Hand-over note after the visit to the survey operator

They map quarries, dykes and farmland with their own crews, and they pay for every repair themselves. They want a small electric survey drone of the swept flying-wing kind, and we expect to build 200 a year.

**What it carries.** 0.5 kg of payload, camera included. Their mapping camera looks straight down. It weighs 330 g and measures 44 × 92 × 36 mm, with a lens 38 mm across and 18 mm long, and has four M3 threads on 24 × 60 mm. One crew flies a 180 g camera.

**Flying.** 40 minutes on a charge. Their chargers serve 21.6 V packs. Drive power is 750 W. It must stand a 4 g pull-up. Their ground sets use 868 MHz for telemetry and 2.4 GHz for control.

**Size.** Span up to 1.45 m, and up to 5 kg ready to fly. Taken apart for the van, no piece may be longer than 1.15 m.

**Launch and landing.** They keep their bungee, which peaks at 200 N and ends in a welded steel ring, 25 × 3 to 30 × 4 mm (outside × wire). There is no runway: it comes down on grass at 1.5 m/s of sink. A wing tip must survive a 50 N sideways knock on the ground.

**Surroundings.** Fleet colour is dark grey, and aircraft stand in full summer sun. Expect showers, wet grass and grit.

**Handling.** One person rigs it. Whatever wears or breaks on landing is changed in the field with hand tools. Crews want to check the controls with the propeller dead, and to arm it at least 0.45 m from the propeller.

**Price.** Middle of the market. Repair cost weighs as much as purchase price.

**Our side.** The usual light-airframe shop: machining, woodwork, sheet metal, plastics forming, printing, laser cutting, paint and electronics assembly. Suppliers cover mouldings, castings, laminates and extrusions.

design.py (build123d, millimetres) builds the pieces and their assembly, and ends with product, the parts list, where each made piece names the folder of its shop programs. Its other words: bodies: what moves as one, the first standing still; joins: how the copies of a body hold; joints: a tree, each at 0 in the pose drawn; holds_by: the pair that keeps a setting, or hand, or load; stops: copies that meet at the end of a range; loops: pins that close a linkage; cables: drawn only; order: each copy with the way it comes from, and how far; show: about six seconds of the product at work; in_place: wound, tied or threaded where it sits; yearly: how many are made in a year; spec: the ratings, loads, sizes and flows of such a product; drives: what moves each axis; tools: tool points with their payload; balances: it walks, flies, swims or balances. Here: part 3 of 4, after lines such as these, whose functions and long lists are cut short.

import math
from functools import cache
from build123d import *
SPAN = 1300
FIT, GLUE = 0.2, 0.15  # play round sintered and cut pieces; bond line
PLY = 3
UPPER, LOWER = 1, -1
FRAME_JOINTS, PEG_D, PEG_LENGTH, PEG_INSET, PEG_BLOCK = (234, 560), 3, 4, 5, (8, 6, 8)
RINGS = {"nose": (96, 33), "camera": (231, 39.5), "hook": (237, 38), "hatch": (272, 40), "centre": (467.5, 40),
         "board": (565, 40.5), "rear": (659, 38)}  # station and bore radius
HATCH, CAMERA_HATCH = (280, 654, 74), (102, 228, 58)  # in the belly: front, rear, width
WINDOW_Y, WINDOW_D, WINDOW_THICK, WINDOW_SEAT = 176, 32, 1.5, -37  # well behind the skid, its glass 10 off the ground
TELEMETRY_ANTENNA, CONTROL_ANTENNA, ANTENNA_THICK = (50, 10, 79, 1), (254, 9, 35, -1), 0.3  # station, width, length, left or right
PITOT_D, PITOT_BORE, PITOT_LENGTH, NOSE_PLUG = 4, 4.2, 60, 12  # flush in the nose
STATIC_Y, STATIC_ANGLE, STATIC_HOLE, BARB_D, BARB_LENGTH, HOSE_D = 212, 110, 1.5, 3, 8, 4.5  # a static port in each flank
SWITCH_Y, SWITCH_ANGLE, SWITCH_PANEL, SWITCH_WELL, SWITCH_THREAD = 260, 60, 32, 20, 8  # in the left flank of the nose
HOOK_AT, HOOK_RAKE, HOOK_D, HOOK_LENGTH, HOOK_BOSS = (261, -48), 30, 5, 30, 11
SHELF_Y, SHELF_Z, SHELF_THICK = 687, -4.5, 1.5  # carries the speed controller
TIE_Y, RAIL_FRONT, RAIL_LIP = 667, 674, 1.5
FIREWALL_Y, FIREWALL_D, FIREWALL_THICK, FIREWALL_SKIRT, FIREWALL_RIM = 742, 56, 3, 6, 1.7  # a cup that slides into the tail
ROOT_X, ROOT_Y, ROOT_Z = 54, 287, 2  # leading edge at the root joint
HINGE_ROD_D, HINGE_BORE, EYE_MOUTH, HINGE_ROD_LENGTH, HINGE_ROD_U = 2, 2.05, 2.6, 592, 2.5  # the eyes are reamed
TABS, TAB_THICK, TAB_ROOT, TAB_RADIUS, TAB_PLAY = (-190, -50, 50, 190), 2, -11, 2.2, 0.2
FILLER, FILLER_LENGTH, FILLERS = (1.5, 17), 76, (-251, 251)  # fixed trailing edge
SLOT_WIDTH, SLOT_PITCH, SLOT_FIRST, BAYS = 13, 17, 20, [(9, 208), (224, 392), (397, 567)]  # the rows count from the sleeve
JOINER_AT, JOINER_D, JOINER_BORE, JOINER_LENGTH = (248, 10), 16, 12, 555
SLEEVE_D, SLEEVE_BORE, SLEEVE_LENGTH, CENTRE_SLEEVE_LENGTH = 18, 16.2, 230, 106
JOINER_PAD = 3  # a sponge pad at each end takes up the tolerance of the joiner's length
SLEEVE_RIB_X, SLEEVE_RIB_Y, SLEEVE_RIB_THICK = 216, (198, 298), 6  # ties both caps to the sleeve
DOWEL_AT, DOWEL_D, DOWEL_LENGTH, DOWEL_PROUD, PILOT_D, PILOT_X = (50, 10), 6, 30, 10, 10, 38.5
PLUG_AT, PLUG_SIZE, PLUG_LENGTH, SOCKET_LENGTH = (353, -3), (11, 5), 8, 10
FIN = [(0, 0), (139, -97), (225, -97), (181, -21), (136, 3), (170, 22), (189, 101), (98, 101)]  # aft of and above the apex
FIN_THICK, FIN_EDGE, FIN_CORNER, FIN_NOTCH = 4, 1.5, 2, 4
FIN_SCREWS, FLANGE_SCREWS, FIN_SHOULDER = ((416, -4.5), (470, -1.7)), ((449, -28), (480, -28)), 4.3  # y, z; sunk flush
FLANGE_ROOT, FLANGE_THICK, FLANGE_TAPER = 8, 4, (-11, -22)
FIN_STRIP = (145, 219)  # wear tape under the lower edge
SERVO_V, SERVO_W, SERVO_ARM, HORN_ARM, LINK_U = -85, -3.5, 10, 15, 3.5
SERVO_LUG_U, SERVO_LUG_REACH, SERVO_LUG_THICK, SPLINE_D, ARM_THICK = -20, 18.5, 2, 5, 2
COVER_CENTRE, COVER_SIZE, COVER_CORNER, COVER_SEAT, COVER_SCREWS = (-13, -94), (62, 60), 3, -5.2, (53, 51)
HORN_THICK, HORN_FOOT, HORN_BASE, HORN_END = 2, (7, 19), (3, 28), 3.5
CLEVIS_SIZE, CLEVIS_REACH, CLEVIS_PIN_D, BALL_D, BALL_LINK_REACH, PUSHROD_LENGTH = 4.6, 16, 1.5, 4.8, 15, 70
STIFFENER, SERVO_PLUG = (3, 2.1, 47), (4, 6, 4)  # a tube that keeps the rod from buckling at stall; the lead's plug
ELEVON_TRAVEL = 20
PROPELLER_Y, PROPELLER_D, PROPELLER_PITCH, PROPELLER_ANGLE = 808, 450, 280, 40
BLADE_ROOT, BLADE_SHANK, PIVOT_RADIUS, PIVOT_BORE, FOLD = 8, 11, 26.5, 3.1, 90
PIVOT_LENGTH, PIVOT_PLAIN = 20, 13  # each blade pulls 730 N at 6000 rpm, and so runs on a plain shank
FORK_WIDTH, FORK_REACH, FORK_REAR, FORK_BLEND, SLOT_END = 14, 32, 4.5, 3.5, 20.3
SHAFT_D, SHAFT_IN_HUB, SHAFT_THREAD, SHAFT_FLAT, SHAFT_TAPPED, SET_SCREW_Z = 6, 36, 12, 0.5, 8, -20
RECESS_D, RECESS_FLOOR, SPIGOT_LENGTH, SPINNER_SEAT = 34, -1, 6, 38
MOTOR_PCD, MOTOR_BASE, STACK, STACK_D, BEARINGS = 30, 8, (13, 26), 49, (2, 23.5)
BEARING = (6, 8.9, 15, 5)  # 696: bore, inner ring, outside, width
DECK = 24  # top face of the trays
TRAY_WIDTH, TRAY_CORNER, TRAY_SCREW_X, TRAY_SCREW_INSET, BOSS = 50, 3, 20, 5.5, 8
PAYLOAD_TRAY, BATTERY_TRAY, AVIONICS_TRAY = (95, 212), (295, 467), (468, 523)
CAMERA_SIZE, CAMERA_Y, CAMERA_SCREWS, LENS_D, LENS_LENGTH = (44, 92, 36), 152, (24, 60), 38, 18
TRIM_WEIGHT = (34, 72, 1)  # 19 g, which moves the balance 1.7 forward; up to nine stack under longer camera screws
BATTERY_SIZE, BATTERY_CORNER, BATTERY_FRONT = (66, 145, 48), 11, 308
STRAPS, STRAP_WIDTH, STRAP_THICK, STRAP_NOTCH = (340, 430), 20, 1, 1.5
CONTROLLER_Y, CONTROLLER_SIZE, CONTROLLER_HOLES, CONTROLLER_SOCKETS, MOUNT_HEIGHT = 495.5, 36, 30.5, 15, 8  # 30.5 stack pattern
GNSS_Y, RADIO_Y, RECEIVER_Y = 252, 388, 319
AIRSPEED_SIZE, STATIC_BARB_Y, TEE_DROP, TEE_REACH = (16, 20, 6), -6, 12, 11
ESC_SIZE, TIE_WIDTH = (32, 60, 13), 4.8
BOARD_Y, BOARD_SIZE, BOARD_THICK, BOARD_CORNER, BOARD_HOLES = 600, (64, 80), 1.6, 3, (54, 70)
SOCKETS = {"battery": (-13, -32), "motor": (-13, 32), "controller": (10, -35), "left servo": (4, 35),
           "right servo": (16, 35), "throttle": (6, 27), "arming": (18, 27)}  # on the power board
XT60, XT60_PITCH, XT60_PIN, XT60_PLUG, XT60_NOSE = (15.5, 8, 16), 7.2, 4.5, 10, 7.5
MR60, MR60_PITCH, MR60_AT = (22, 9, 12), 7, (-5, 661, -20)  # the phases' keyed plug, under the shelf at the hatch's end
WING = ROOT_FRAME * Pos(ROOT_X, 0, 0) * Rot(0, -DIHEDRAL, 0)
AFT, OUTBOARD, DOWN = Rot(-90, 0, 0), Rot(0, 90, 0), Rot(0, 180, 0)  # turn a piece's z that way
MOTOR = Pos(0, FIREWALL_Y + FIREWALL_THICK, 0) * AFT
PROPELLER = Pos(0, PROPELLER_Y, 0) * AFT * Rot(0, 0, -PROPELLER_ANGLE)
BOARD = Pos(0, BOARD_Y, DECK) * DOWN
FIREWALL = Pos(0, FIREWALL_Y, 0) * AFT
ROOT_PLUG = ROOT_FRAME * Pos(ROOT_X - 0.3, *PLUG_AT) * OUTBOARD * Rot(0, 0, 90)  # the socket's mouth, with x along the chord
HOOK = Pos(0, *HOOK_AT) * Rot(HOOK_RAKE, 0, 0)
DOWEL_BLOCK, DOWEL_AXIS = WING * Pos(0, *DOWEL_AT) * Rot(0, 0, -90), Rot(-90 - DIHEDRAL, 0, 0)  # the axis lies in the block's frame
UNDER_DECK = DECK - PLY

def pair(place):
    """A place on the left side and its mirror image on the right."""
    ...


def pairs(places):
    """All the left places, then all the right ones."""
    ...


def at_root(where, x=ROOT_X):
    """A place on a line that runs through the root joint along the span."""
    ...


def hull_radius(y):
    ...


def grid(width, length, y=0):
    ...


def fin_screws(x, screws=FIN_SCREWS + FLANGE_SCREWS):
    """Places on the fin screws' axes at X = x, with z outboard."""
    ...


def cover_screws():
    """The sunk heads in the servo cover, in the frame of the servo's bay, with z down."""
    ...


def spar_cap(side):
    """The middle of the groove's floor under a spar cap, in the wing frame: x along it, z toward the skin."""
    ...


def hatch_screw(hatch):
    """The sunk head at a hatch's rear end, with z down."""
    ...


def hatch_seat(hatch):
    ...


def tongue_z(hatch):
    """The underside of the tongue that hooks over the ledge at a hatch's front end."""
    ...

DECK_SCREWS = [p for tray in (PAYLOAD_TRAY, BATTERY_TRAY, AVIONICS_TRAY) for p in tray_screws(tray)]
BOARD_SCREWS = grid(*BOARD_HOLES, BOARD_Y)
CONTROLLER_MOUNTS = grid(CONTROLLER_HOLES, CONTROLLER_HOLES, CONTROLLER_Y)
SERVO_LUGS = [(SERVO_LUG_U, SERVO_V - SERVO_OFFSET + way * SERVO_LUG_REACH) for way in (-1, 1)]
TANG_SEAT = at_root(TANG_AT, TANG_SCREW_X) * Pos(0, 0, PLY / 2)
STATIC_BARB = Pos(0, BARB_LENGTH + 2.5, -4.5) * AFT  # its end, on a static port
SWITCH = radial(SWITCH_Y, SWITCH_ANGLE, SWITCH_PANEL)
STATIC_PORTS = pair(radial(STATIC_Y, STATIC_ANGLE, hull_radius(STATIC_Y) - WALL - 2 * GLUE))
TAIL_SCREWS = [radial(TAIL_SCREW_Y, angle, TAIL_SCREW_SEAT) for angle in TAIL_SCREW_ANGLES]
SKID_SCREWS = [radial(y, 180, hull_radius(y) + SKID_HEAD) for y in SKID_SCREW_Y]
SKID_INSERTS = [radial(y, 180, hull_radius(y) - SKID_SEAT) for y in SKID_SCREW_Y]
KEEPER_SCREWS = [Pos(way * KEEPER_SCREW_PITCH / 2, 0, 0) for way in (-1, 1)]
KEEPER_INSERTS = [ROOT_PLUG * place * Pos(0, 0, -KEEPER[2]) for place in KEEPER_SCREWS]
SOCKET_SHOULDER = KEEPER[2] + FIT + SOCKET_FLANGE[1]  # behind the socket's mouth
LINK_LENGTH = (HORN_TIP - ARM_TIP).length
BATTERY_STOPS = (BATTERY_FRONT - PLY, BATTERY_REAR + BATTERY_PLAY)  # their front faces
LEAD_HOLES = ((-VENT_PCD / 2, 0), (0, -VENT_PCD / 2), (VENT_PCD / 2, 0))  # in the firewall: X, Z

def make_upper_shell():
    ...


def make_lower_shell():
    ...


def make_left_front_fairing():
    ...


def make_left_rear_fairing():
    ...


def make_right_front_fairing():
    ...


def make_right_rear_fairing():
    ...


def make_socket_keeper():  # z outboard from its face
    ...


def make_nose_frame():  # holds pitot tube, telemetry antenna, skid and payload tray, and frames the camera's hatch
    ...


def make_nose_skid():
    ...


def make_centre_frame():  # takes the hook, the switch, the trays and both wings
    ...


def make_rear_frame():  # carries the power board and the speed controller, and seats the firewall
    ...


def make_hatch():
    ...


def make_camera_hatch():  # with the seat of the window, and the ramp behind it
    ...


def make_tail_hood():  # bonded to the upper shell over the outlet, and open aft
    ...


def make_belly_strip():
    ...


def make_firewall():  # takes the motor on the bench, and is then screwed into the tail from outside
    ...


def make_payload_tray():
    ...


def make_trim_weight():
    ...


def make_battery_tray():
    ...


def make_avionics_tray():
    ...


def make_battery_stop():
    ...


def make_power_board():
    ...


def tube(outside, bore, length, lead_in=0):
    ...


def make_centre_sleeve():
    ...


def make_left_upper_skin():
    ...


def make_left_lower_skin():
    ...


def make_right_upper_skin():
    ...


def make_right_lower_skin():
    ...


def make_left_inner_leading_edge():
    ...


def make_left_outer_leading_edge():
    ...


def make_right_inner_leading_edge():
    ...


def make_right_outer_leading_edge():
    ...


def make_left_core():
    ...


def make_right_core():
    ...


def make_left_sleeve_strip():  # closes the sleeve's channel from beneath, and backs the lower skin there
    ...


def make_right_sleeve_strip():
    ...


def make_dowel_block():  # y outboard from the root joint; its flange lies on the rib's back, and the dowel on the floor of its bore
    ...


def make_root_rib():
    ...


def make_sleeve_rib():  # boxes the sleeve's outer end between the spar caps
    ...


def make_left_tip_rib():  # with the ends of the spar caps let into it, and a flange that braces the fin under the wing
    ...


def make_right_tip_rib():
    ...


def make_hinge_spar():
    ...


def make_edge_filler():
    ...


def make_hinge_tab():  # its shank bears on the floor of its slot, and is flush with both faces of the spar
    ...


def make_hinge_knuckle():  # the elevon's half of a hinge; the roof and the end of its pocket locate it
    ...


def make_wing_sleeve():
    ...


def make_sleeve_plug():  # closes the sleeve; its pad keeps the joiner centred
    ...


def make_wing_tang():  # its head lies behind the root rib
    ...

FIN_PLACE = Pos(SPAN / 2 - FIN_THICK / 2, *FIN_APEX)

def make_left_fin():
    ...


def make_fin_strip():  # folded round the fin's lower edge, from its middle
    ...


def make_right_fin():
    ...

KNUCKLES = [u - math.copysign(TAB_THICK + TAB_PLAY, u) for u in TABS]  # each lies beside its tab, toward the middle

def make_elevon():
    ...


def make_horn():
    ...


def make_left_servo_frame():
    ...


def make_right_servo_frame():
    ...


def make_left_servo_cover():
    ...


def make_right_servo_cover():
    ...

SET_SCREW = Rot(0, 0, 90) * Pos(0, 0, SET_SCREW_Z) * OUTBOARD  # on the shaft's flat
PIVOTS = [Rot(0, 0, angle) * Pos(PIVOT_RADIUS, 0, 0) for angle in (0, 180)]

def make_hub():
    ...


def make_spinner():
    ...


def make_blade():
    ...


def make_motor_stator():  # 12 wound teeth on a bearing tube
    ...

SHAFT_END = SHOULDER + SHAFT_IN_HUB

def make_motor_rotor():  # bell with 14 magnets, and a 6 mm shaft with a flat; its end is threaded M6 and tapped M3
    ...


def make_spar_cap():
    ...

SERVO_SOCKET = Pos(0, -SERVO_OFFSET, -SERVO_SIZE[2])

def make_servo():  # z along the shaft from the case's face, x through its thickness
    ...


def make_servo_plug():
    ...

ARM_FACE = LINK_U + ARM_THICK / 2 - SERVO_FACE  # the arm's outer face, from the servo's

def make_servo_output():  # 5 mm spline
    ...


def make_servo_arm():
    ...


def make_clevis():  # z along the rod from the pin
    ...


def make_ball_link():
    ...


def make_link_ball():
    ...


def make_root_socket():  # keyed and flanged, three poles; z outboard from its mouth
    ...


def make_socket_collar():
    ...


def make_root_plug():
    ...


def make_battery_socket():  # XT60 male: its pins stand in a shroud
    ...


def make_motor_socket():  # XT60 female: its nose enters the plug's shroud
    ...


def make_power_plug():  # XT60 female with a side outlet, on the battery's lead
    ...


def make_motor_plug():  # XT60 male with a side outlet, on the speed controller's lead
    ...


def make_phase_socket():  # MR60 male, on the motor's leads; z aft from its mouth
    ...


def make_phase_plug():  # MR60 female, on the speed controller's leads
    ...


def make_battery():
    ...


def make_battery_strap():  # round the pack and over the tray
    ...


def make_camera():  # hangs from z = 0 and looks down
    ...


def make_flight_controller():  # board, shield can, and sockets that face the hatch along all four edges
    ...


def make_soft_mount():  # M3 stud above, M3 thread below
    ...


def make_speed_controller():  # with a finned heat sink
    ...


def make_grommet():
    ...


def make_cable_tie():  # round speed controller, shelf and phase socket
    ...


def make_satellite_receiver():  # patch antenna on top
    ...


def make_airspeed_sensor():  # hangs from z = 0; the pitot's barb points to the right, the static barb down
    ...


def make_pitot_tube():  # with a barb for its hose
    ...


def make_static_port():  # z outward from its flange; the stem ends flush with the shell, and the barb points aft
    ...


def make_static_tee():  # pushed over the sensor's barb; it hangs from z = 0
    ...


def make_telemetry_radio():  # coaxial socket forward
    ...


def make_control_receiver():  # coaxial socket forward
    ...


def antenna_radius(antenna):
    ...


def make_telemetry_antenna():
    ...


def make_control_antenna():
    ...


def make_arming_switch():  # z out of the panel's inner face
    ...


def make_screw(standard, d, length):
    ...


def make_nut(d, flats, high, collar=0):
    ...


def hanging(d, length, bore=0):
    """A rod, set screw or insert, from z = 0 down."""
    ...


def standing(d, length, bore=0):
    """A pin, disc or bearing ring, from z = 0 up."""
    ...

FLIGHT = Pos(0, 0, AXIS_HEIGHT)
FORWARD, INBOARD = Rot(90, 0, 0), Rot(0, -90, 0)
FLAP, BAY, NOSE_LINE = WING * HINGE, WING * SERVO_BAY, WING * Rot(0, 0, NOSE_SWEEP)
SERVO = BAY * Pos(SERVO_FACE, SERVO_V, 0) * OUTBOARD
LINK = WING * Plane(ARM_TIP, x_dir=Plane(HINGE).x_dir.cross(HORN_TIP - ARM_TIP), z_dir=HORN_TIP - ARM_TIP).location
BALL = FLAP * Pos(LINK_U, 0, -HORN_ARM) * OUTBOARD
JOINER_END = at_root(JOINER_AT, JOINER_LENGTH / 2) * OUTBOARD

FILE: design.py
ROTOR = MOTOR * Rot(0, 0, -PROPELLER_ANGLE)
SENSOR = Pos(0, GNSS_Y, DECK - SHELF_THICK)
TEE = SENSOR * Pos(0, STATIC_BARB_Y, -AIRSPEED_SIZE[2])
PHASES = Pos(*MR60_AT) * AFT
HATCHES = (HATCH, CAMERA_HATCH)
BATTERY_Z, CONTROLLER_Z = UNDER_DECK - BATTERY_SIZE[2] / 2, UNDER_DECK - MOUNT_HEIGHT
POWER_SOCKETS = [BOARD * Pos(*SOCKETS[name], BOARD_THICK) for name in ("battery", "motor")]


def put(piece, *places):
    return [FLIGHT * place * piece for place in places]


if __name__ == "__main__":
    insert_m2, insert_m3, insert_m4 = hanging(3, 4, 2), hanging(4, 4, 3), hanging(5, 6, 4)
    assembly = Compound(children=[
        FLIGHT * make_lower_shell(),  # Lower shell-1
        FLIGHT * make_upper_shell(),  # Upper shell-1
        FLIGHT * make_nose_frame(),  # Nose frame-1
        FLIGHT * make_centre_frame(),  # Centre frame-1
        FLIGHT * make_rear_frame(),  # Rear frame-1
        FLIGHT * HOOK * Pos(0, 0, HOOK_LENGTH / 2) * tube(HOOK_D, 0, HOOK_LENGTH, 0.5),  # Launch pin-1
        FLIGHT * make_left_front_fairing(),  # Left front fairing-1
        FLIGHT * make_left_rear_fairing(),  # Left rear fairing-1
        FLIGHT * make_right_front_fairing(),  # Right front fairing-1
        FLIGHT * make_right_rear_fairing(),  # Right rear fairing-1
        FLIGHT * make_hatch(),  # Hatch-1
        FLIGHT * make_camera_hatch(),  # Camera hatch-1
        FLIGHT * make_tail_hood(),  # Tail hood-1
        FLIGHT * make_nose_skid(),  # Nose skid-1
        *put(make_screw("ISO10642", 3, 10), *SKID_SCREWS),  # Skid screw
        *put(insert_m3, *SKID_INSERTS),  # Skid insert
        FLIGHT * make_belly_strip(),  # Belly strip-1
        *put(make_screw("ISO10642", 3, 8), *[hatch_screw(hatch) for hatch in HATCHES]),  # Hatch screw
        *put(insert_m3, *[hatch_seat(hatch) for hatch in HATCHES]),  # Hatch insert
        FLIGHT * FIREWALL * make_firewall(),  # Firewall-1
        *put(make_screw("ISO10642", 3, 10), *TAIL_SCREWS),  # Tail screw
        *put(make_grommet(), *[Pos(x, FIREWALL_Y, z) * AFT for x, z in LEAD_HOLES]),  # Grommet
        FLIGHT * at_root(JOINER_AT, 0) * OUTBOARD * make_centre_sleeve(),  # Centre sleeve-1
        FLIGHT * at_root(JOINER_AT, 0) * OUTBOARD * tube(JOINER_D, JOINER_BORE, JOINER_LENGTH, 0.5),  # Joiner-1
        FLIGHT * Pos(0, WINDOW_Y, WINDOW_SEAT) * DOWN * standing(WINDOW_D, WINDOW_THICK),  # Camera window-1
        FLIGHT * Pos(0, 0.4, 0) * AFT * make_pitot_tube(),  # Pitot tube-1
        *put(make_static_port(), *STATIC_PORTS),  # Static port
        FLIGHT * SWITCH * make_arming_switch(),  # Arming switch-1
        FLIGHT * SWITCH * Pos(0, 0, 1.5) * make_nut(SWITCH_THREAD, 13, 4),  # Switch nut-1
        *put(make_root_socket(), *pair(ROOT_PLUG)),  # Root socket
        *put(make_socket_collar(), *pair(ROOT_PLUG * Pos(0, 0, -SOCKET_SHOULDER - FIT))),  # Socket collar
        *put(make_socket_keeper(), *pair(ROOT_PLUG)),  # Socket keeper
        *put(insert_m2, *pairs(KEEPER_INSERTS)),  # Keeper insert
        *put(make_screw("ISO10642", 2, 6), *pairs([ROOT_PLUG * place * Pos(0, 0, -0.06) for place in KEEPER_SCREWS])),  # Keeper screw
        *put(insert_m3, *[Pos(x, y, DECK) * DOWN for x, y in DECK_SCREWS + BOARD_SCREWS]),  # Deck insert
        *put(insert_m4, *pair(TANG_SEAT * DOWN)),  # Wing insert
        *put(make_screw("ISO4762", 4, 10), *pair(TANG_SEAT * Pos(0, 0, -PLY) * DOWN)),  # Wing screw

        FLIGHT * Pos(0, PAYLOAD_TRAY[0], UNDER_DECK) * make_payload_tray(),  # Payload tray-1
        FLIGHT * Pos(0, BATTERY_TRAY[0], UNDER_DECK) * make_battery_tray(),  # Battery tray-1
        FLIGHT * Pos(0, AVIONICS_TRAY[0], UNDER_DECK) * make_avionics_tray(),  # Avionics tray-1
        *put(make_screw("ISO7380", 3, 8), *[Pos(x, y, UNDER_DECK) * DOWN for x, y in DECK_SCREWS]),  # Tray screw
        FLIGHT * Pos(0, CAMERA_Y, UNDER_DECK) * make_camera(),  # Camera-1
        FLIGHT * Pos(0, CAMERA_Y, DECK) * make_trim_weight(),  # Trim weight-1
        *put(make_screw("ISO7380", 3, 10), *[Pos(x, y, DECK + TRIM_WEIGHT[2]) for x, y in grid(*CAMERA_SCREWS, CAMERA_Y)]),  # Camera screw
        FLIGHT * Pos(0, GNSS_Y, DECK) * make_satellite_receiver(),  # Satellite receiver-1
        FLIGHT * SENSOR * make_airspeed_sensor(),  # Airspeed sensor-1
        FLIGHT * TEE * make_static_tee(),  # Static tee-1
        *put(make_battery_stop(), *[Pos(0, y, UNDER_DECK) * AFT for y in BATTERY_STOPS]),  # Battery stop
        FLIGHT * Pos(0, BATTERY_FRONT + BATTERY_SIZE[1] / 2, BATTERY_Z) * make_battery(),  # Battery-1
        *put(make_battery_strap(), *[Pos(0, y, BATTERY_Z) for y in STRAPS]),  # Battery strap
        FLIGHT * Pos(0, RADIO_Y, DECK) * make_telemetry_radio(),  # Telemetry radio-1
        FLIGHT * Pos(0, RECEIVER_Y, DECK) * make_control_receiver(),  # Control receiver-1

        FLIGHT * make_telemetry_antenna(),  # Telemetry antenna-1
        FLIGHT * make_control_antenna(),  # Control antenna-1
        FLIGHT * Pos(0, CONTROLLER_Y, CONTROLLER_Z) * make_flight_controller(),  # Flight controller-1
        *put(make_soft_mount(), *[Pos(x, y, UNDER_DECK) for x, y in CONTROLLER_MOUNTS]),  # Soft mount
        *put(make_nut(3, 5.5, 2.4, 1.6), *[Pos(x, y, DECK) for x, y in CONTROLLER_MOUNTS]),  # Mount nut
        *put(make_screw("ISO7380", 3, 6), *[Pos(x, y, CONTROLLER_Z - BOARD_THICK) * DOWN for x, y in CONTROLLER_MOUNTS]),  # Controller screw
        FLIGHT * BOARD * make_power_board(),  # Power board-1
        *put(make_screw("ISO7380", 3, 6), *[Pos(x, y, DECK - BOARD_THICK) * DOWN for x, y in BOARD_SCREWS]),  # Board screw
        FLIGHT * POWER_SOCKETS[0] * make_battery_socket(),  # Battery socket-1
        FLIGHT * POWER_SOCKETS[1] * make_motor_socket(),  # Motor socket-1
        FLIGHT * POWER_SOCKETS[0] * Pos(0, 0, XT60[2]) * make_power_plug(),  # Power plug-1
        FLIGHT * POWER_SOCKETS[1] * Pos(0, 0, XT60[2]) * make_motor_plug(),  # Motor plug-1
        FLIGHT * PHASES * make_phase_socket(),  # Phase socket-1
        FLIGHT * PHASES * make_phase_plug(),  # Phase plug-1
        FLIGHT * Pos(0, SHELF_Y, SHELF_Z) * make_speed_controller(),  # Speed controller-1
        FLIGHT * Pos(0, TIE_Y, SHELF_Z) * make_cable_tie(),  # Cable tie-1

        FLIGHT * MOTOR * make_motor_stator(),  # Motor stator-1
        FLIGHT * ROTOR * make_motor_rotor(),  # Motor rotor-1
        *put(standing(BEARING[2], BEARING[3], BEARING[1] + 0.1), *[MOTOR * Pos(0, 0, z) for z in BEARINGS]),  # Bearing outer ring
        *put(standing(BEARING[1], BEARING[3], BEARING[0]), *[MOTOR * Pos(0, 0, z) for z in BEARINGS]),  # Bearing inner ring
        *put(make_screw("ISO7380", 4, 10), *[MOTOR * Rot(0, 0, 45 + 90 * k) * Pos(MOTOR_PCD / 2, 0, -FIREWALL_THICK) * DOWN for k in range(4)]),  # Motor screw
        FLIGHT * PROPELLER * make_hub(),  # Hub-1
        FLIGHT * PROPELLER * SET_SCREW * Pos(0, 0, 6 + SHAFT_D / 2 - SHAFT_FLAT) * hanging(4, 6),  # Set screw-1
        FLIGHT * PROPELLER * Pos(0, 0, RECESS_FLOOR) * standing(12, 1.6, 6.4),  # Hub washer-1
        FLIGHT * PROPELLER * Pos(0, 0, RECESS_FLOOR + 1.6) * make_nut(SHAFT_D, 10, 5.2, 1.8),  # Hub nut-1
        *put(make_blade(), *[PROPELLER * place for place in PIVOTS]),  # Blade
        *put(make_screw("ISO4762", 3, PIVOT_LENGTH), *[PROPELLER * place * AFT * Pos(0, 0, FORK_WIDTH / 2) for place in PIVOTS]),  # Pivot screw
        *put(make_nut(3, 5.5, 2.4, 1.6), *[PROPELLER * place * FORWARD * Pos(0, 0, FORK_WIDTH / 2) for place in PIVOTS]),  # Pivot nut
        FLIGHT * PROPELLER * make_spinner(),  # Spinner-1
        FLIGHT * PROPELLER * Pos(0, 0, SPINNER_SEAT) * make_screw("ISO4762", 3, 35),  # Spinner screw-1

        FLIGHT * WING * make_left_upper_skin(),  # Left upper skin-1
        FLIGHT * WING * make_left_lower_skin(),  # Left lower skin-1
        FLIGHT * WING * make_left_core(),  # Left core-1
        FLIGHT * WING * make_left_sleeve_strip(),  # Left sleeve strip-1
        FLIGHT * NOSE_LINE * make_left_inner_leading_edge(),  # Left inner leading edge-1
        FLIGHT * NOSE_LINE * make_left_outer_leading_edge(),  # Left outer leading edge-1
        FLIGHT * WING * make_left_tip_rib(),  # Left tip rib-1
        FLIGHT * BAY * make_left_servo_frame(),  # Left servo frame-1
        FLIGHT * BAY * make_left_servo_cover(),  # Left servo cover-1
        FLIGHT * FIN_PLACE * make_left_fin(),  # Left fin-1
        FLIGHT * pair(WING)[1] * make_right_upper_skin(),  # Right upper skin-1
        FLIGHT * pair(WING)[1] * make_right_lower_skin(),  # Right lower skin-1
        FLIGHT * pair(WING)[1] * make_right_core(),  # Right core-1
        FLIGHT * pair(WING)[1] * make_right_sleeve_strip(),  # Right sleeve strip-1
        FLIGHT * pair(NOSE_LINE)[1] * make_right_inner_leading_edge(),  # Right inner leading edge-1
        FLIGHT * pair(NOSE_LINE)[1] * make_right_outer_leading_edge(),  # Right outer leading edge-1
        FLIGHT * pair(WING)[1] * make_right_tip_rib(),  # Right tip rib-1
        FLIGHT * pair(BAY)[1] * make_right_servo_frame(),  # Right servo frame-1
        FLIGHT * pair(BAY)[1] * make_right_servo_cover(),  # Right servo cover-1
        FLIGHT * pair(FIN_PLACE)[1] * make_right_fin(),  # Right fin-1
        *put(make_spar_cap(), *pairs([WING * spar_cap(UPPER), WING * spar_cap(LOWER) * Rot(0, 0, 180)])),  # Spar cap
        *put(make_root_rib(), *pair(WING * Pos(PLY / 2, 0, 0))),  # Root rib
        *put(make_sleeve_rib(), *pair(WING * Pos(SLEEVE_RIB_X, 0, 0))),  # Sleeve rib
        *put(make_wing_sleeve(), *pair(at_root(JOINER_AT, ROOT_X + 0.1 + SLEEVE_LENGTH / 2) * OUTBOARD)),  # Wing sleeve
        *put(make_sleeve_plug(), *pair(JOINER_END * Pos(0, 0, JOINER_PAD + PLY))),  # Sleeve plug
        *put(standing(JOINER_D, JOINER_PAD), *pair(JOINER_END)),  # Joiner pad
        *put(tube(DOWEL_D, 0, DOWEL_LENGTH, 0.6), *pair(DOWEL_BLOCK * DOWEL_AXIS * Pos(0, 0, DOWEL_LENGTH / 2 - DOWEL_PROUD))),  # Dowel
        *put(make_dowel_block(), *pair(DOWEL_BLOCK)),  # Dowel block
        *put(make_wing_tang(), *pair(TANG_SEAT * Pos(0, 0, -PLY) * Rot(0, 0, -90))),  # Wing tang
        *put(make_root_plug(), *pair(ROOT_PLUG)),  # Root plug
        *put(make_hinge_spar(), *pair(FLAP)),  # Hinge spar
        *put(make_hinge_tab(), *pairs([FLAP * Pos(u, 0, 0) for u in TABS])),  # Hinge tab
        *put(make_edge_filler(), *pairs([FLAP * Pos(u, 0, 0) for u in FILLERS])),  # Edge filler
        *put(tube(HINGE_ROD_D, 0, HINGE_ROD_LENGTH, 0.4), *pair(FLAP * Pos(HINGE_ROD_U, 0, 0) * OUTBOARD)),  # Hinge rod
        *put(insert_m3, *pairs(fin_screws(SPAN / 2 - FIN_THICK - FIN_SHOULDER, FIN_SCREWS))),  # Fin insert
        *put(make_screw("ISO10642", 3, 16), *pairs(fin_screws(SPAN / 2 - 0.04))),  # Fin screw
        *put(make_nut(3, 5.5, 2.4, 1.6), *pairs([place * DOWN for place in fin_screws(SPAN / 2 - FIN_THICK - FLANGE_THICK, FLANGE_SCREWS)])),  # Fin nut
        *put(make_fin_strip(), *pair(FIN_PLACE * Pos(0, sum(FIN_STRIP) / 2, FIN[1][1]))),  # Fin strip

        *put(make_elevon(), *pair(FLAP)),  # Elevon
        *put(make_horn(), *pair(FLAP)),  # Horn
        *put(make_hinge_knuckle(), *pairs([FLAP * Pos(u, 0, 0) for u in KNUCKLES])),  # Hinge knuckle
        *put(make_servo(), *pair(SERVO)),  # Servo
        *put(make_servo_output(), *pair(SERVO)),  # Servo output
        *put(make_servo_plug(), *pair(SERVO * SERVO_SOCKET)),  # Servo plug
        *put(make_servo_arm(), *pair(SERVO * Rot(0, 0, -90))),  # Servo arm
        *put(make_screw("ISO7045", 2, 6), *pair(SERVO * Pos(0, 0, ARM_FACE))),  # Arm screw
        *put(insert_m2, *pairs([BAY * Pos(u, v, SERVO_LUG_THICK / 2) * DOWN for u, v in SERVO_LUGS])),  # Servo insert
        *put(make_screw("ISO7045", 2, 6), *pairs([BAY * Pos(u, v, -SERVO_LUG_THICK / 2) * DOWN for u, v in SERVO_LUGS])),  # Servo screw
        *put(insert_m2, *pairs([BAY * Pos(p.position.X, p.position.Y, COVER_SEAT) * DOWN for p in cover_screws()])),  # Cover insert
        *put(make_screw("ISO10642", 2, 8), *pairs([BAY * place * Pos(0, 0, -0.06) for place in cover_screws()])),  # Cover screw
        *put(make_clevis(), *pair(LINK)),  # Clevis
        *put(standing(CLEVIS_PIN_D, 5), *pair(LINK * AFT * Pos(0, 0, -2.5))),  # Clevis pin
        *put(hanging(2, PUSHROD_LENGTH), *pair(LINK * Pos(0, 0, CLEVIS_REACH / 2 + 1 + PUSHROD_LENGTH))),  # Pushrod
        *put(tube(*STIFFENER), *pair(LINK * Pos(0, 0, (CLEVIS_REACH + LINK_LENGTH - BALL_LINK_REACH) / 2))),  # Rod stiffener
        *put(make_nut(2, 4, 1.6), *pairs([LINK * Pos(0, 0, z) for z in (CLEVIS_REACH, LINK_LENGTH - BALL_LINK_REACH - 1.6)])),  # Rod nut
        *put(make_ball_link(), *pair(LINK * Pos(0, 0, LINK_LENGTH))),  # Ball link
        *put(make_link_ball(), *pair(BALL)),  # Link ball
        *put(make_screw("ISO4762", 2, 10), *pair(BALL * Pos(0, 0, 1.8))),  # Ball screw
        *put(make_nut(2, 4, 1.6, 0.6), *pair(FLAP * Pos(-HORN_THICK / 2, 0, -HORN_ARM) * INBOARD)),  # Ball nut
    ])


# ---------------------------------------------------------------- Product

SIDES = ("Left", "Right")
SHELLS = ("Lower shell-1", "Upper shell-1")
FRAME_INSERTS = {"Nose": ("Deck insert-1", "Deck insert-2", "Hatch insert-2", "Skid insert-1", "Skid insert-2"),
                 "Centre": [f"Deck insert-{k}" for k in range(3, 11)],
                 "Rear": (*[f"Deck insert-{k}" for k in range(11, 15)], "Hatch insert-1")}
ANTENNAS = {"Nose": ("Telemetry antenna-1", [[0, 15, 0], [0, 0, 80]]), "Centre": ("Control antenna-1", [[15, 0, 0], [0, -50, 0]])}  # with their ways out
UP, BELOW, AHEAD, BEHIND = [0, 0, 1], [0, 0, -1], [0, -1, 0], [0, 1, 0]
PAINT = "#3b3c40 paint"
MOTOR_UNIT = "brushless outrunner motor 58 mm, 320 rpm/V, 22 V 750 W, on two 696 ball bearings, M6 propeller shaft, dark grey bell"
SERVO_UNIT = "thin wing servo 10 x 30 x 35.5, 7.4 V, 1.08 N m, steel gears, magnetic encoder, 3-pole socket"
BALL_LINK_UNIT = "ball link M2 with 4.8 mm ball"


def point(place):
    return [round(v, 3) for v in (FLIGHT * place).position]


def way(place, x, y, z):
    """A direction of that frame."""
    return [round(v, 6) for v in (place * Pos(x, y, z)).position - place.position]


def names(piece, count, first=1):
    return [f"{piece}-{k}" for k in range(first, first + count)]


def on_side(k, piece, count=1):
    """The copies of a piece in the left (0) or right (1) wing."""
    return names(piece, count, k * count + 1)


def step(copies, comes_from, travel):
    return {"put": copies if isinstance(copies, list) else [copies], "from": comes_from, "travel": travel}


def made(name, material, finish):
    return {name: {"folder": name.lower().replace(" ", "_"), "material": material, "finish": finish}}


def bought(what, material, finish, grams, **more):
    return {"bought": what, "material": material, "finish": finish, "grams": grams, **more}


def thread(d, pitch, start, end, male=False):
    return {"male": male, "d": d, "pitch": pitch, "from": list(start), "to": list(end)}


def wing_joins(k):
    side, one = SIDES[k], lambda piece: f"{piece}-{k + 1}"
    core, frame, tip = (f"{side} {piece}-1" for piece in ("core", "servo frame", "tip rib"))
    skins = [f"{side} {half} skin-1" for half in ("upper", "lower")]
    fairings = [f"{side} {end} fairing-1" for end in ("front", "rear")]
    bonded = [(core, copy) for copy in (*on_side(k, "Spar cap", 2), one("Root rib"), one("Sleeve rib"), one("Hinge spar"), tip, frame)]
    bonded += [(sheet, copy) for sheet in skins for copy in (core, one("Root rib"), one("Sleeve rib"), one("Hinge spar"), tip, frame,
                                                             *on_side(k, "Edge filler", 2))]
    bonded += [(f"{side} {end} leading edge-1", copy) for end in ("inner", "outer") for copy in (core, *skins)]
    bonded += [(f"{side} sleeve strip-1", copy) for copy in (core, skins[1])]
    bonded += [(cap, copy) for cap, sheet in zip(on_side(k, "Spar cap", 2), skins) for copy in (sheet, one("Root rib"), one("Sleeve rib"), tip)]
    bonded += [(one("Root rib"), one(piece)) for piece in ("Wing sleeve", "Dowel block", "Wing tang", "Root plug")]
    bonded += [(one("Hinge spar"), tab) for tab in on_side(k, "Hinge tab", 4)]
    bonded += [(one("Elevon"), knuckle) for knuckle in on_side(k, "Hinge knuckle", 4)] + [(f"{side} fin-1", one("Fin strip"))]
    bonded += [(one("Wing sleeve"), one(piece)) for piece in ("Sleeve rib", "Sleeve plug")]
    bonded += [(one("Elevon"), one("Horn")), (one("Pushrod"), one("Rod stiffener")), (one("Sleeve plug"), one("Joiner pad")), skins]
    bonded += [(one("Dowel block"), one("Dowel")), (one("Socket collar"), one("Root socket"))]
    bonded += [(fairings[0], "Centre frame-1"), (fairings[1], "Centre sleeve-1"), fairings]
    bonded += [(length, half) for length in fairings for half in SHELLS]
    # The knurled inserts are melted in
    pressed = [(tip, copy) for copy in on_side(k, "Fin insert", 2)] + [("Centre frame-1", one("Wing insert"))]
    pressed += [(frame, copy) for copy in on_side(k, "Servo insert", 2) + on_side(k, "Cover insert", 4)]
    pressed += [(fairings[1], copy) for copy in on_side(k, "Keeper insert", 2)]
    # The clevis pin is riveted, the arm sits on a spline under its screw, and the plug latches
    pressed += [(one("Clevis"), one("Clevis pin")), (one("Servo output"), one("Servo arm")), (one("Servo"), one("Servo plug"))]
    return [[a, b, "glue"] for a, b in bonded] + [[a, b, "press"] for a, b in pressed]


def wing_bodies(k):
    side, one = SIDES[k].lower(), lambda piece: f"{piece}-{k + 1}"
    return {f"{side} elevon": [one(piece) for piece in ("Elevon", "Horn", "Link ball", "Ball screw", "Ball nut")] + on_side(k, "Hinge knuckle", 4),
            f"{side} arm": [one(piece) for piece in ("Servo output", "Servo arm", "Arm screw")],
            f"{side} pushrod": [one(piece) for piece in ("Pushrod", "Rod stiffener", "Clevis", "Clevis pin", "Ball link")] + on_side(k, "Rod nut", 2)}


def hinge_axis(k):
    """Toward the left on both wings, so that a positive angle raises the trailing edge."""
    return way(pair(FLAP)[k], 1, 0, 0)


def wing_joints(k):
    side, axis = SIDES[k].lower(), hinge_axis(k)
    return [{"name": f"{side} elevon", "type": "hinge", "on": "frame", "moves": f"{side} elevon", "at": point(pair(FLAP)[k]),
             "axis": axis, "range": [-ELEVON_TRAVEL, ELEVON_TRAVEL]},
            # Arm and clevis swing 31 degrees each way, as the elevon's range and the rod allow; they have none of their own
            {"name": f"{side} servo", "type": "hinge", "on": "frame", "moves": f"{side} arm", "at": point(pair(SERVO)[k]), "axis": axis},
            {"name": f"{side} clevis", "type": "hinge", "on": f"{side} arm", "moves": f"{side} pushrod", "at": point(pair(LINK)[k]), "axis": axis}]


def wing_order(k):
    """One wing panel, built aside."""
    side, one = SIDES[k], lambda piece: f"{piece}-{k + 1}"
    out = 1 - 2 * k
    wing, flap, link = (pair(place)[k] for place in (WING, FLAP, LINK))
    up, down = way(wing, 0, 0, 1), way(wing, 0, 0, -1)
    outboard, inboard, along, back = [out, 0, 0], [-out, 0, 0], way(flap, out, 0, 0), way(flap, -out, 0, 0)
    ahead, behind = way(link, 0, 0, -1), way(link, 0, 0, 1)
    caps, nuts = on_side(k, "Spar cap", 2), on_side(k, "Rod nut", 2)
    tabs, knuckles = on_side(k, "Hinge tab", 4), on_side(k, "Hinge knuckle", 4)
    groups = {
        "root": [{"put": [one("Root rib")]}, step(one("Wing tang"), outboard, 45), step(one("Dowel block"), way(wing, out, 0, 0), 10),
                 step([one("Dowel"), one("Root plug")], inboard, 25)],
        "sleeve": [{"put": [one("Sleeve plug")]}, step(one("Joiner pad"), inboard, 10), step(one("Wing sleeve"), inboard, 15)],
        "tip": [{"put": [f"{side} tip rib-1"]}, step(on_side(k, "Fin insert", 2), inboard, 20)],
        "servo bay": [{"put": [f"{side} servo frame-1"]}, step(on_side(k, "Servo insert", 2) + on_side(k, "Cover insert", 4), down, 25)],
        # The rod is the hinge's jig: it stays in the eyes while they are bonded, and while the skins close over the spar.
        "hinge": [{"put": [one("Hinge rod")]},
                  *[step(eye, along if TABS[n] > 0 else back, HINGE_ROD_LENGTH / 2 + 10 - abs(TABS[n])) for n in (1, 0, 2, 3) for eye in (knuckles[n], tabs[n])],
                  step(one("Elevon"), way(flap, 0, 0, 1), 10), step(one("Hinge spar"), way(flap, 0, -1, 0), 20)],
        "fin": [{"put": [f"{side} fin-1"]}, step(one("Fin strip"), BELOW, 10)],
        "pushrod": [{"put": [one("Pushrod")]}, step(one("Rod stiffener"), behind, 65), step(nuts[0], ahead, 15), step(nuts[1], behind, 15),
                    step(one("Clevis"), ahead, 15), step([one("Ball link"), one("Link ball")], behind, 15)],
        "servo": [{"put": [one("Servo"), one("Servo output")]}, step(one("Servo arm"), along, 12), step(one("Arm screw"), along, 12),
                  step(f"@{side} pushrod", down, 25), step(one("Clevis pin"), along, 12), step(one("Servo plug"), back, 8)],
        "wing": [{"put": [f"{side} core-1"]}, step(one("Sleeve rib"), down, 50), step(f"@{side} servo bay", down, 40),
                 step(f"@{side} root", inboard, 30), step(f"@{side} sleeve", inboard, 260), step(f"{side} sleeve strip-1", down, 30),
                 step(f"@{side} tip", outboard, 20),
                 step(caps[0], up, 20), step(caps[1], down, 20), step(f"@{side} hinge", up, 20),
                 *[step(f"{side} {end} leading edge-1", way(wing, 0, -1, 0), 20) for end in ("inner", "outer")],
                 step(f"{side} upper skin-1", up, 50), step(on_side(k, "Edge filler", 2), down, 20), step(f"{side} lower skin-1", down, 50),
                 step(one("Horn"), way(flap, 0, 0, -1), 10), step(f"@{side} servo", down, 30), step(on_side(k, "Servo screw", 2), down, 25),
                 step(one("Ball screw"), along, 15), step(one("Ball nut"), back, 10),
                 step(f"{side} servo cover-1", down, 25), step(on_side(k, "Cover screw", 4), down, 15),
                 step(f"@{side} fin", outboard, 15), step(on_side(k, "Fin screw", 4), outboard, 20), step(on_side(k, "Fin nut", 2), inboard, 15)]}
    return [{"group": f"{side} {name}", "steps": steps} for name, steps in groups.items()]


def lead(d, finish, *through):
    """A cable through points of the aircraft frame, each with its direction."""
    return {"d": d, "finish": finish, "through": [["frame", point(Pos(*at)), list(heading)] for at, heading in through]}


def socket(name, dx=0, dy=0, high=6):
    """Where a lead meets its plug on the power board."""
    x, y = SOCKETS[name]
    return (-x + dx, BOARD_Y + y + dy, DECK - BOARD_THICK - high)


def to_controller(x, k):
    """Along the spine, down beside the avionics tray, and up into the first or second socket on that side of the flight controller."""
    out, y = math.copysign(1, x), CONTROLLER_Y - 15 + 2.5 * k
    return [((x, AVIONICS_TRAY[0], SPINE), BEHIND), ((out * 19, y, DECK + 9), (out, 0, -0.4)), ((out * 30, y, DECK - 6), BELOW),
            ((out * 23, y + 4 + 3 * k, -4), (-out, 0.5, 0)), ((out * CONTROLLER_SOCKETS, CONTROLLER_Y - 4 + 8 * k, CONTROLLER_Z - 6), UP)]


def harness(dx):
    """From the flight controller, under the joiner, to the power board."""
    return [((dx - 5, CONTROLLER_Y + 15, CONTROLLER_Z - 6), BELOW), ((dx - 7, CONTROLLER_Y + 30, KEEL), BEHIND),
            (socket("controller", dx, -17, DECK - BOARD_THICK - KEEL), BEHIND), (socket("controller", dx), UP)]


def cores(finishes, across, *through):
    """Wires side by side, one of each finish, along the same way."""
    shifts = [Vector(across) * WIRE * (k - (len(finishes) - 1) / 2) for k in range(len(finishes))]
    return [lead(WIRE, finish, *[(Vector(at) + shift, heading) for at, heading in through]) for finish, shift in zip(finishes, shifts)]


def servo_leads(k):
    out, wing, flap = 1 - 2 * k, pair(WING)[k], pair(FLAP)[k]
    inside = pair(ROOT_PLUG * Pos(0, 0, 1 - SOCKET_LENGTH))[k].position
    plug = socket(f"{SIDES[k].lower()} servo")
    along = way(wing, out, 0, 0)
    return [*cores(SERVO_WIRES, BEHIND, (inside, (-out, 0, 0)), ((plug[0] + out * 15, plug[1] + 7, inside.Z + LOOP), (-out, -0.2, 0.3)), (plug, UP)),
            *cores(SERVO_WIRES, BEHIND, (pair(ROOT_PLUG * Pos(0, 0, PLUG_LENGTH + 0.5))[k].position, along),
                   *[((wing * Pos(out * x, PLUG_AT[0], PLUG_AT[1] + slack)).position, along)  # slack lies in a slot of the core
                     for x, slack in ((25, 0), *[(45 + 20 * n, 6 - 10 * (n % 2)) for n in range(7)], (BAYS[0][1] - 15, -1), (BAYS[1][0] - 2, -1))],
                   (pair(SERVO * SERVO_SOCKET * Pos(0, 0, -SERVO_PLUG[2]))[k].position, way(flap, out, 0, 0)))]


def motor_supply(dx, finish):
    """From the motor plug to the speed controller, in a loop that lets the plug be pulled."""
    x, y, z = socket("motor", dx, -XT60[1] / 2, OUTLET_HIGH)
    return lead(4, finish, ((x, y, z), AHEAD), ((x, y - LOOP, z - LOOP), BELOW), ((x, y, z - 2 * LOOP), BEHIND),
                ((POWER_TERMINALS + dx, ESC_FRONT, ESC_Z), BEHIND))


def phase_leads(k):
    """From the speed controller round to the phase plug; from its socket under the shelf and through a grommet to the winding."""
    (x, y, z), start, (hole_x, hole_z) = MR60_AT, PHASE_TERMINALS[k], LEAD_HOLES[k]
    x, front, bend = x + (k - 1) * MR60_PITCH, y - MR60[2], (ESC_Z - z) / 2
    return [lead(3, "black rubber", ((start, ESC_FRONT, ESC_Z), AHEAD), ((start, front, ESC_Z), AHEAD),
                 (((start + x) / 2, front - bend, z + bend), BELOW), ((x, front, z), BEHIND)),
            lead(3, "black rubber", ((x, y + MR60[2], z), BEHIND), ((hole_x, SHELF_Y + ESC_SIZE[1] / 2, min(hole_z, SHELF_Z - 5)), (0, 1, 0.4 * (k != 1))),
                 ((hole_x, FIREWALL_Y - 3, hole_z), BEHIND), ((hole_x, FIREWALL_Y + FIREWALL_THICK + STACK[0] - 2.5, hole_z), BEHIND))]


def hoses():
    """Silicone, 2.5 bore, pushed over 3 mm barbs: the pitot's passes beside the camera, and one comes from each static port."""
    beside, barb = -TRAY_WIDTH / 2 - 4, (SENSOR * Pos(-AIRSPEED_SIZE[0] / 2 - BARB_LENGTH, 0, -AIRSPEED_SIZE[2] / 2 - 0.5)).position
    return [lead(HOSE_D, "clear", ((0, PITOT_LENGTH + BARB_LENGTH + 0.4, 0), BEHIND), ((beside, CAMERA_HATCH[0] + 2, 0), BEHIND),
                 ((beside, STATIC_Y - 20, 3), BEHIND), ((beside - 1, FRAME_JOINTS[0], 12), (0, 1, 0.3)), (barb, (1, 0, 0))),
            *[lead(HOSE_D, "clear", ((port * STATIC_BARB).position, BEHIND), ((TEE * Pos(out * TEE_REACH, 0, -TEE_DROP)).position, (-out, 0, 0)))
              for out, port in zip((1, -1), STATIC_PORTS)]]


def coaxial_leads():
    """From the radios forward to the middle of their dipoles: the telemetry's over the shelf and beside the camera, the receiver's under the shelf."""
    feeds = [(antenna[3] * (antenna_radius(antenna) - COAX / 2), antenna[0], 0) for antenna in (TELEMETRY_ANTENNA, CONTROL_ANTENNA)]
    beside = TRAY_WIDTH / 2 + 5
    return [lead(COAX, "grey plastic", ((7, RADIO_Y - 25, DECK + 4.5), AHEAD), ((12, BATTERY_FRONT, DECK + 4), AHEAD), ((16, GNSS_Y, DECK + 3), AHEAD),
                 ((18, FRAME_JOINTS[0], DECK + 2.5), (0.4, -1, -0.2)), ((beside, STATIC_Y, 12), (0.2, -1, -0.5)), ((beside, CAMERA_Y, 3), AHEAD),
                 ((beside - 1, RINGS["nose"][0], 0), AHEAD), (feeds[0], (-0.2, -1, 0))),
            lead(COAX, "grey plastic", ((-3, RECEIVER_Y - 10.5, DECK + 3.5), AHEAD), ((-9, BATTERY_TRAY[0] - 3, DECK + 3), (-0.6, -1, -0.3)),
                 ((-31, RINGS["hatch"][0], 7), (-0.6, -1, -0.6)), (feeds[1], (-0.1, -1, 0)))]


def hatch_step(group, hatch, angle):
    """Hooked in by its tongue along the belly's slope, and swung shut."""
    return {"put": [group], "turn": {"at": point(Pos(0, hatch[0], tongue_z(hatch) - 1)), "axis": [1, 0, 0], "angle": angle},
            "path": [[0, 8, round(hull_radius(hatch[0]) - hull_radius(hatch[0] + 8), 1)], [0, 0, -40]]}


WIRE, SUPPLY_WIRES = 1.3, ("black plastic", "red plastic")  # 22 AWG
COAX = 1.4
SERVO_WIRES = (*SUPPLY_WIRES, "orange plastic")
SPINE, KEEL, FLANK = 36.5, -8, -37.6  # cable runs: above the trays, under the joiner, beside the battery
JOINER_Y, OUTLET_HIGH = at_root(JOINER_AT).position.Y, XT60[2] + XT60_PLUG / 2
ESC_FRONT, ESC_Z = SHELF_Y - ESC_SIZE[1] / 2, SHELF_Z + 5
BATTERY_POLES = ((-XT60_PITCH / 2, "red rubber"), (XT60_PITCH / 2, "black rubber"))
PHASE_TERMINALS, POWER_TERMINALS, THROTTLE_TERMINAL = (-13, -9, -5), 9, -1  # soldered leads, across the speed controller's front
LOOP = 12  # radius of the leads' service loops
BLADE_FOLDS = ("upper blade", "lower blade")

product = {
    "name": "Swept flying-wing survey drone",
    "yearly": 200,
    "balances": True,
    "pieces": {
        **made("Lower shell", "PC", PAINT), **made("Upper shell", "PC", PAINT), **made("Hatch", "PA12", PAINT), **made("Camera hatch", "PA12", PAINT),
        **made("Tail hood", "PA12", PAINT),
        **{k: v for frame in FRAME_INSERTS for k, v in made(f"{frame} frame", "PA12", "black plastic").items()},
        **made("Firewall", "aluminium 6061-T6", "aluminium"), **made("Power board", "FR4", "green plastic"),
        **{k: v for name in ("Socket keeper", "Dowel block") for k, v in made(name, "PA12", "black plastic").items()},
        **made("Nose skid", "PA12", "#3b3c40 plastic"), **made("Trim weight", "stainless steel 304", "stainless steel"),
        **made("Centre sleeve", "PVC", "grey plastic"), **made("Wing sleeve", "PVC", "grey plastic"),
        **{k: v for name in ("Payload tray", "Battery tray", "Avionics tray", "Battery stop", "Root rib", "Sleeve rib", "Sleeve plug")
           for k, v in made(name, "plywood", "plywood").items()},
        **{k: v for side in SIDES for name, material, finish in (
            ("upper skin", "PC", PAINT), ("lower skin", "PC", PAINT), ("core", "foam", "#e6dd9a plastic"), ("sleeve strip", "foam", "#e6dd9a plastic"), ("tip rib", "PA12", "black plastic"),
            ("servo frame", "PA12", "black plastic"), ("servo cover", "PA12", PAINT), ("fin", "plywood", PAINT),
            ("front fairing", "PA12", PAINT), ("rear fairing", "PA12", PAINT),
            ("inner leading edge", "PA12", "black plastic"), ("outer leading edge", "PA12", "black plastic"))
           for k, v in made(f"{side} {name}", material, finish).items()},
        **made("Hinge spar", "spruce", "spruce"), **made("Edge filler", "spruce", "spruce"), **made("Elevon", "spruce", PAINT),
        **made("Hinge tab", "phenolic laminate", "black plastic"), **made("Horn", "phenolic laminate", "black plastic"),
        **made("Hinge knuckle", "phenolic laminate", "black plastic"), **made("Wing tang", "phenolic laminate", "black plastic"),
        **made("Hub", "aluminium 7075-T6", "#2c2d30 paint"), **made("Spinner", "aluminium 6061-T6", "#2c2d30 paint"),

        "Joiner": bought("carbon tube 16 x 12 x 555", "carbon fibre", "black plastic", 76),
        "Joiner pad": bought("self-adhesive sponge rubber pad 16 x 3", "foam", "black rubber", 0.1),
        "Spar cap": bought("pultruded carbon strip 8 x 1, mitre-cut to 648", "carbon fibre", "black plastic", 8),
        "Hinge rod": bought("centreless-ground carbon rod 2 h9 x 592", "carbon fibre", "black plastic", 3),
        "Rod stiffener": bought("carbon tube 3 x 2.1 x 47", "carbon fibre", "black plastic", 0.3),
        "Dowel": bought("carbon rod 6 x 30", "carbon fibre", "black plastic", 1),
        "Launch pin": bought("stainless dowel pin 5 x 30", "stainless steel", "stainless steel", 4.6),
        "Fin strip": bought("self-adhesive aramid tape 6 x 0.5, 74 long", "fabric", "#3b3c40 plastic", 0.3),
        "Socket collar": bought("self-adhesive sponge rubber tape 4 x 1, 36 long", "foam", "black rubber", 0.1),
        "Belly strip": bought("self-adhesive aramid tape 24 x 0.5, 288 long", "fabric", "black plastic", 4),
        "Camera window": bought("glass window 32 x 1.5", "glass", "clear", 3),
        "Pitot tube": bought("pitot tube 4 x 60 with 3 mm barb", "aluminium", "aluminium", 2),
        "Static port": bought("flush static port with 3 mm elbow barb", "aluminium", PAINT, 0.7),
        "Static tee": bought("push-on hose tee for 3 mm barbs", "PP", "white plastic", 0.5),
        "Blade": bought("folding pusher blade for 450 x 280, 8 mm root, 3 mm pivot", "carbon-filled nylon", "#232426 plastic", 16),
        "Motor stator": bought(MOTOR_UNIT, "steel", "copper", 140, threads=[
            thread(4, 0.7, (x, y, 0), (x, y, MOTOR_BASE)) for x, y in grid(MOTOR_PCD / math.sqrt(2), MOTOR_PCD / math.sqrt(2))]),
        "Motor rotor": bought(MOTOR_UNIT, "steel", PAINT, 96, threads=[
            thread(SHAFT_D, 1, (0, 0, SHAFT_END - SHAFT_THREAD), (0, 0, SHAFT_END), True), thread(3, 0.5, (0, 0, SHAFT_END), (0, 0, SHAFT_END - SHAFT_TAPPED))]),
        "Bearing outer ring": bought(MOTOR_UNIT, "steel", "steel", 3),
        "Bearing inner ring": bought(MOTOR_UNIT, "steel", "steel", 1),
        "Servo": bought(SERVO_UNIT, "aluminium", "#8a1c1c paint", 24),
        "Servo output": bought(SERVO_UNIT, "steel", "steel", 2, threads=[thread(2, 0.4, (0, 0, ARM_FACE - ARM_THICK), (0, 0, ARM_FACE - ARM_THICK - 6))]),
        "Servo arm": bought("splined servo arm 10 mm", "aluminium", "aluminium", 1),
        "Clevis": bought("clevis M2", "steel", "zinc steel", 2, threads=[thread(2, 0.4, (0, 0, CLEVIS_REACH), (0, 0, CLEVIS_REACH / 2))]),
        "Ball link": bought(BALL_LINK_UNIT, "PA6", "black plastic", 0.3, threads=[thread(2, 0.4, (0, 0, -BALL_LINK_REACH), (0, 0, 10 - BALL_LINK_REACH))]),
        "Link ball": bought(BALL_LINK_UNIT, "brass", "brass", 0.3),
        "Battery": bought("lithium-ion battery pack 6S2P 21700, 21.6 V 8.4 Ah 90 A, with thermistor and protection that trips after 1 s at 200 A", "plastic", "#1f4fa8 plastic", 900),
        "Battery strap": bought("hook-and-loop strap 20 x 250", "fabric", "black plastic", 4),
        "Speed controller": bought("brushless speed controller 6S 60 A with brake, all leads at one end", "aluminium", "black paint", 70),
        "Cable tie": bought("cable tie 4.8 x 160", "PA6", "black plastic", 1),
        "Flight controller": bought("flight controller 5 V 1 W with gyroscopes and accelerometers, 30.5 pattern", "FR4", "black plastic", 12),
        "Soft mount": bought("anti-vibration standoff M3 x 8", "brass", "black rubber", 1, threads=[
            thread(3, 0.5, (0, 0, 0), (0, 0, 8), True), thread(3, 0.5, (0, 0, -MOUNT_HEIGHT), (0, 0, 5.5 - MOUNT_HEIGHT))]),
        "Camera": bought("mapping camera with lens, 5 V 4 W", "aluminium", "black paint", 330, threads=[
            thread(3, 0.5, (x, y, 0), (x, y, -7)) for x, y in grid(*CAMERA_SCREWS)]),
        "Satellite receiver": bought("GNSS receiver with compass, 5 V 0.3 W", "plastic", "#b8a888 plastic", 16),
        "Airspeed sensor": bought("air-data sensor: differential pressure and barometer, pitot and static barbs, 5 V 0.03 W", "plastic", "black plastic", 4),
        "Telemetry radio": bought("telemetry radio 868 MHz with coaxial socket, 5 V 0.6 W", "plastic", "#2a62b8 plastic", 15),
        "Telemetry antenna": bought("self-adhesive foil dipole 868 MHz, 79 x 10, with coaxial lead and plug", "plastic", "black plastic", 2),

        "Control receiver": bought("control receiver 2.4 GHz with coaxial socket, 5 V 0.3 W", "plastic", "black plastic", 3),
        "Control antenna": bought("self-adhesive foil dipole 2.4 GHz, 35 x 9, with coaxial lead and plug", "plastic", "black plastic", 1),
        "Arming switch": bought("latching push switch M8 with 5 V ring lamp, 30 V 1 A", "plastic", "red plastic", 5, threads=[thread(SWITCH_THREAD, 0.75, (0, 0, 0), (0, 0, 7), True)]),
        "Battery socket": bought("XT60 board connector, male, 60 A", "PA6", "yellow plastic", 4),
        "Motor socket": bought("XT60 board connector, female, 60 A", "PA6", "yellow plastic", 4),
        "Power plug": bought("XT60 right-angle plug, female, 60 A", "PA6", "yellow plastic", 5),
        "Motor plug": bought("XT60 right-angle plug, male, 60 A", "PA6", "yellow plastic", 5),
        "Phase socket": bought("MR60 3-pole connector, male, 60 A", "PA6", "yellow plastic", 5),
        "Phase plug": bought("MR60 3-pole connector, female, 60 A", "PA6", "yellow plastic", 5),
        "Root socket": bought("keyed 3-pole blind-mate socket with flange, 5 A", "PA6", "black plastic", 1),
        "Root plug": bought("keyed 3-pole plug, 5 A", "PA6", "black plastic", 1),
        "Servo plug": bought("latching 3-pole plug, 3 A", "PA6", "white plastic", 0.2),
        "Grommet": bought("rubber grommet 4.5 x 6.5 x 9 for a 3 mm panel", "rubber", "black rubber", 0.3),
        "Pivot screw": bought("blade pivot bolt M3 x 20 with a 13 mm plain shank, grade 12.9", "steel", "blackened steel", 1.5,
                              threads=[thread(3, 0.5, (0, 0, -PIVOT_PLAIN), (0, 0, -PIVOT_LENGTH), True)]),

        **{name: {"bought": size} for size, group in {
            "INSERT M2x4": ("Servo insert", "Cover insert", "Keeper insert"), "INSERT M3x4": ("Deck insert", "Hatch insert", "Fin insert", "Skid insert"),
            "INSERT M4x6": ("Wing insert",), "ISO10642 M2x6": ("Keeper screw",),
            "ISO7045 M2x6": ("Arm screw", "Servo screw"), "ISO7380 M3x6": ("Controller screw", "Board screw"),
            "ISO7380 M3x8": ("Tray screw",), "ISO7380 M3x10": ("Camera screw",), "ISO7380 M4x10": ("Motor screw",), "ISO4762 M2x10": ("Ball screw",),
            "ISO4762 M3x35": ("Spinner screw",), "ISO4762 M4x10": ("Wing screw",), "ISO7089 M6": ("Hub washer",), "ISO7040 M6": ("Hub nut",),
            "ISO10642 M2x8": ("Cover screw",), "ISO10642 M3x8": ("Hatch screw",), "ISO10642 M3x10": ("Tail screw", "Skid screw"), "ISO4026 M4x6": ("Set screw",),
            "ISO4032 M2": ("Rod nut",), "ISO10511 M2": ("Ball nut",), "ISO10511 M3": ("Mount nut", "Pivot nut", "Fin nut"),
            "ISO4035 M8x0.75": ("Switch nut",), "ISO2338 1.5x5": ("Clevis pin",), "ROD M2x70": ("Pushrod",)}.items() for name in group},
        "Fin screw": {"bought": "ISO10642 M3x16", "finish": PAINT},
    },
    "bodies": {
        "frame": list(SHELLS),
        "propeller": ["Motor rotor-1", "Hub-1", "Spinner-1", "Spinner screw-1", "Set screw-1", "Hub washer-1", "Hub nut-1",
                      *[copy for piece in ("Bearing inner ring", "Pivot screw", "Pivot nut") for copy in names(piece, 2)]],
        **{name: [f"Blade-{k + 1}"] for k, name in enumerate(BLADE_FOLDS)},
        **wing_bodies(0), **wing_bodies(1),
    },
    # Every screw without a lock nut, the hub's set screw too, is bought with a nylon locking patch
    # The blades' lock nuts are run up only until they touch the fork, so that the blades swing freely.
    "joins": [
        *[[a, b, "glue"] for a, b in (
            SHELLS, ("Nose frame-1", "Centre frame-1"), ("Centre frame-1", "Rear frame-1"), ("Centre frame-1", "Centre sleeve-1"),
            ("Centre frame-1", "Launch pin-1"), ("Camera hatch-1", "Camera window-1"), ("Nose frame-1", "Pitot tube-1"),
            ("Lower shell-1", "Static port-1"), ("Lower shell-1", "Static port-2"),
            ("Hatch-1", "Belly strip-1"), ("Upper shell-1", "Tail hood-1"), *[(f"{frame} frame-1", foil) for frame, (foil, _) in ANTENNAS.items()],
            ("Battery tray-1", "Battery stop-1"), ("Battery tray-1", "Battery stop-2"))],
        *[[half, f"{frame} frame-1", "glue"] for half in SHELLS for frame in FRAME_INSERTS],
        # Radios and sensors sit on adhesive foam pads and peel off
        *[[f"{seat}-1", f"{unit}-1", "glue"] for seat, unit in (
            ("Battery tray", "Telemetry radio"), ("Battery tray", "Control receiver"), ("Centre frame", "Satellite receiver"), ("Centre frame", "Airspeed sensor"))],
        ["Airspeed sensor-1", "Static tee-1", "press"],
        # The knurled inserts are melted in
        *[[f"{frame} frame-1", insert, "press"] for frame, inserts in FRAME_INSERTS.items() for insert in inserts],
        *[["Power board-1", f"{name} socket-1", "solder"] for name in ("Battery", "Motor")],
        # The power plugs hold by their sprung contacts and are pulled by hand
        *[[f"{socket} socket-1", f"{plug} plug-1", "press"] for socket, plug in (("Battery", "Power"), ("Motor", "Motor"), ("Phase", "Phase"))],
        # The straps stay on the tray and close by hook and loop
        *[[strap, copy, "tie"] for strap in names("Battery strap", 2) for copy in ("Battery-1", "Battery tray-1")],
        *[["Cable tie-1", copy, "tie"] for copy in ("Speed controller-1", "Phase socket-1", "Rear frame-1")],
        *wing_joins(0), *wing_joins(1),
    ],
    "joints": [
        {"name": "propeller", "type": "hinge", "on": "frame", "moves": "propeller", "at": point(MOTOR), "axis": AHEAD},
        *[{"name": f"{name} fold", "type": "hinge", "on": "propeller", "moves": name, "at": point(PROPELLER * place),
           "axis": way(PROPELLER * place, 0, -1, 0), "range": [0, FOLD], "holds_by": "load"} for name, place in zip(BLADE_FOLDS, PIVOTS)],
        *wing_joints(0), *wing_joints(1),
    ],
    "stops": [{"joint": f"{name} fold", "at": angle, "between": [f"Blade-{k + 1}", "Hub-1"]}
              for k, name in enumerate(BLADE_FOLDS) for angle in (0, FOLD)],
    "loops": [{"between": [f"{side.lower()} pushrod", f"{side.lower()} elevon"], "type": "ball", "at": point(pair(BALL)[k]), "axis": hinge_axis(k)}
              for k, side in enumerate(SIDES)],
    # The motor gives 0.03 N m an ampere: 27 A rated, 37 A peak in its windings. On a full battery the standing propeller would draw 50 A,
    # so the flight controller, which reads the shunt, limits the battery's current to 31 A. The windings then carry 36 A and give
    # 1.09 N m, and the motor takes 670 to 730 W: about 5400 rpm and 35 N of thrust.
    # The 10 mm arm on the 15 mm horn multiplies each servo's 1.08 N m by 1.5.
    "drives": [{"joint": "propeller", "by": ["Motor stator-1", "Motor rotor-1"], "rated": 0.8, "peak": 1.1, "speed": 36000},
               *[{"joint": f"{side.lower()} elevon", "by": [f"Servo-{k + 1}", f"Servo output-{k + 1}"], "rated": 0.5, "peak": 1.6, "speed": 360}
                 for k, side in enumerate(SIDES)]],
    # The payload's 0.5 kg includes the camera. With the camera alone the aircraft balances at station 502, 30 ahead of its neutral point,
    # and with the whole payload at 488. A lighter camera is made up with trim weights.
    "tools": [{"on": "Payload tray-1", "at": point(Pos(0, CAMERA_Y, UNDER_DECK)), "payload_kg": 0.5}],
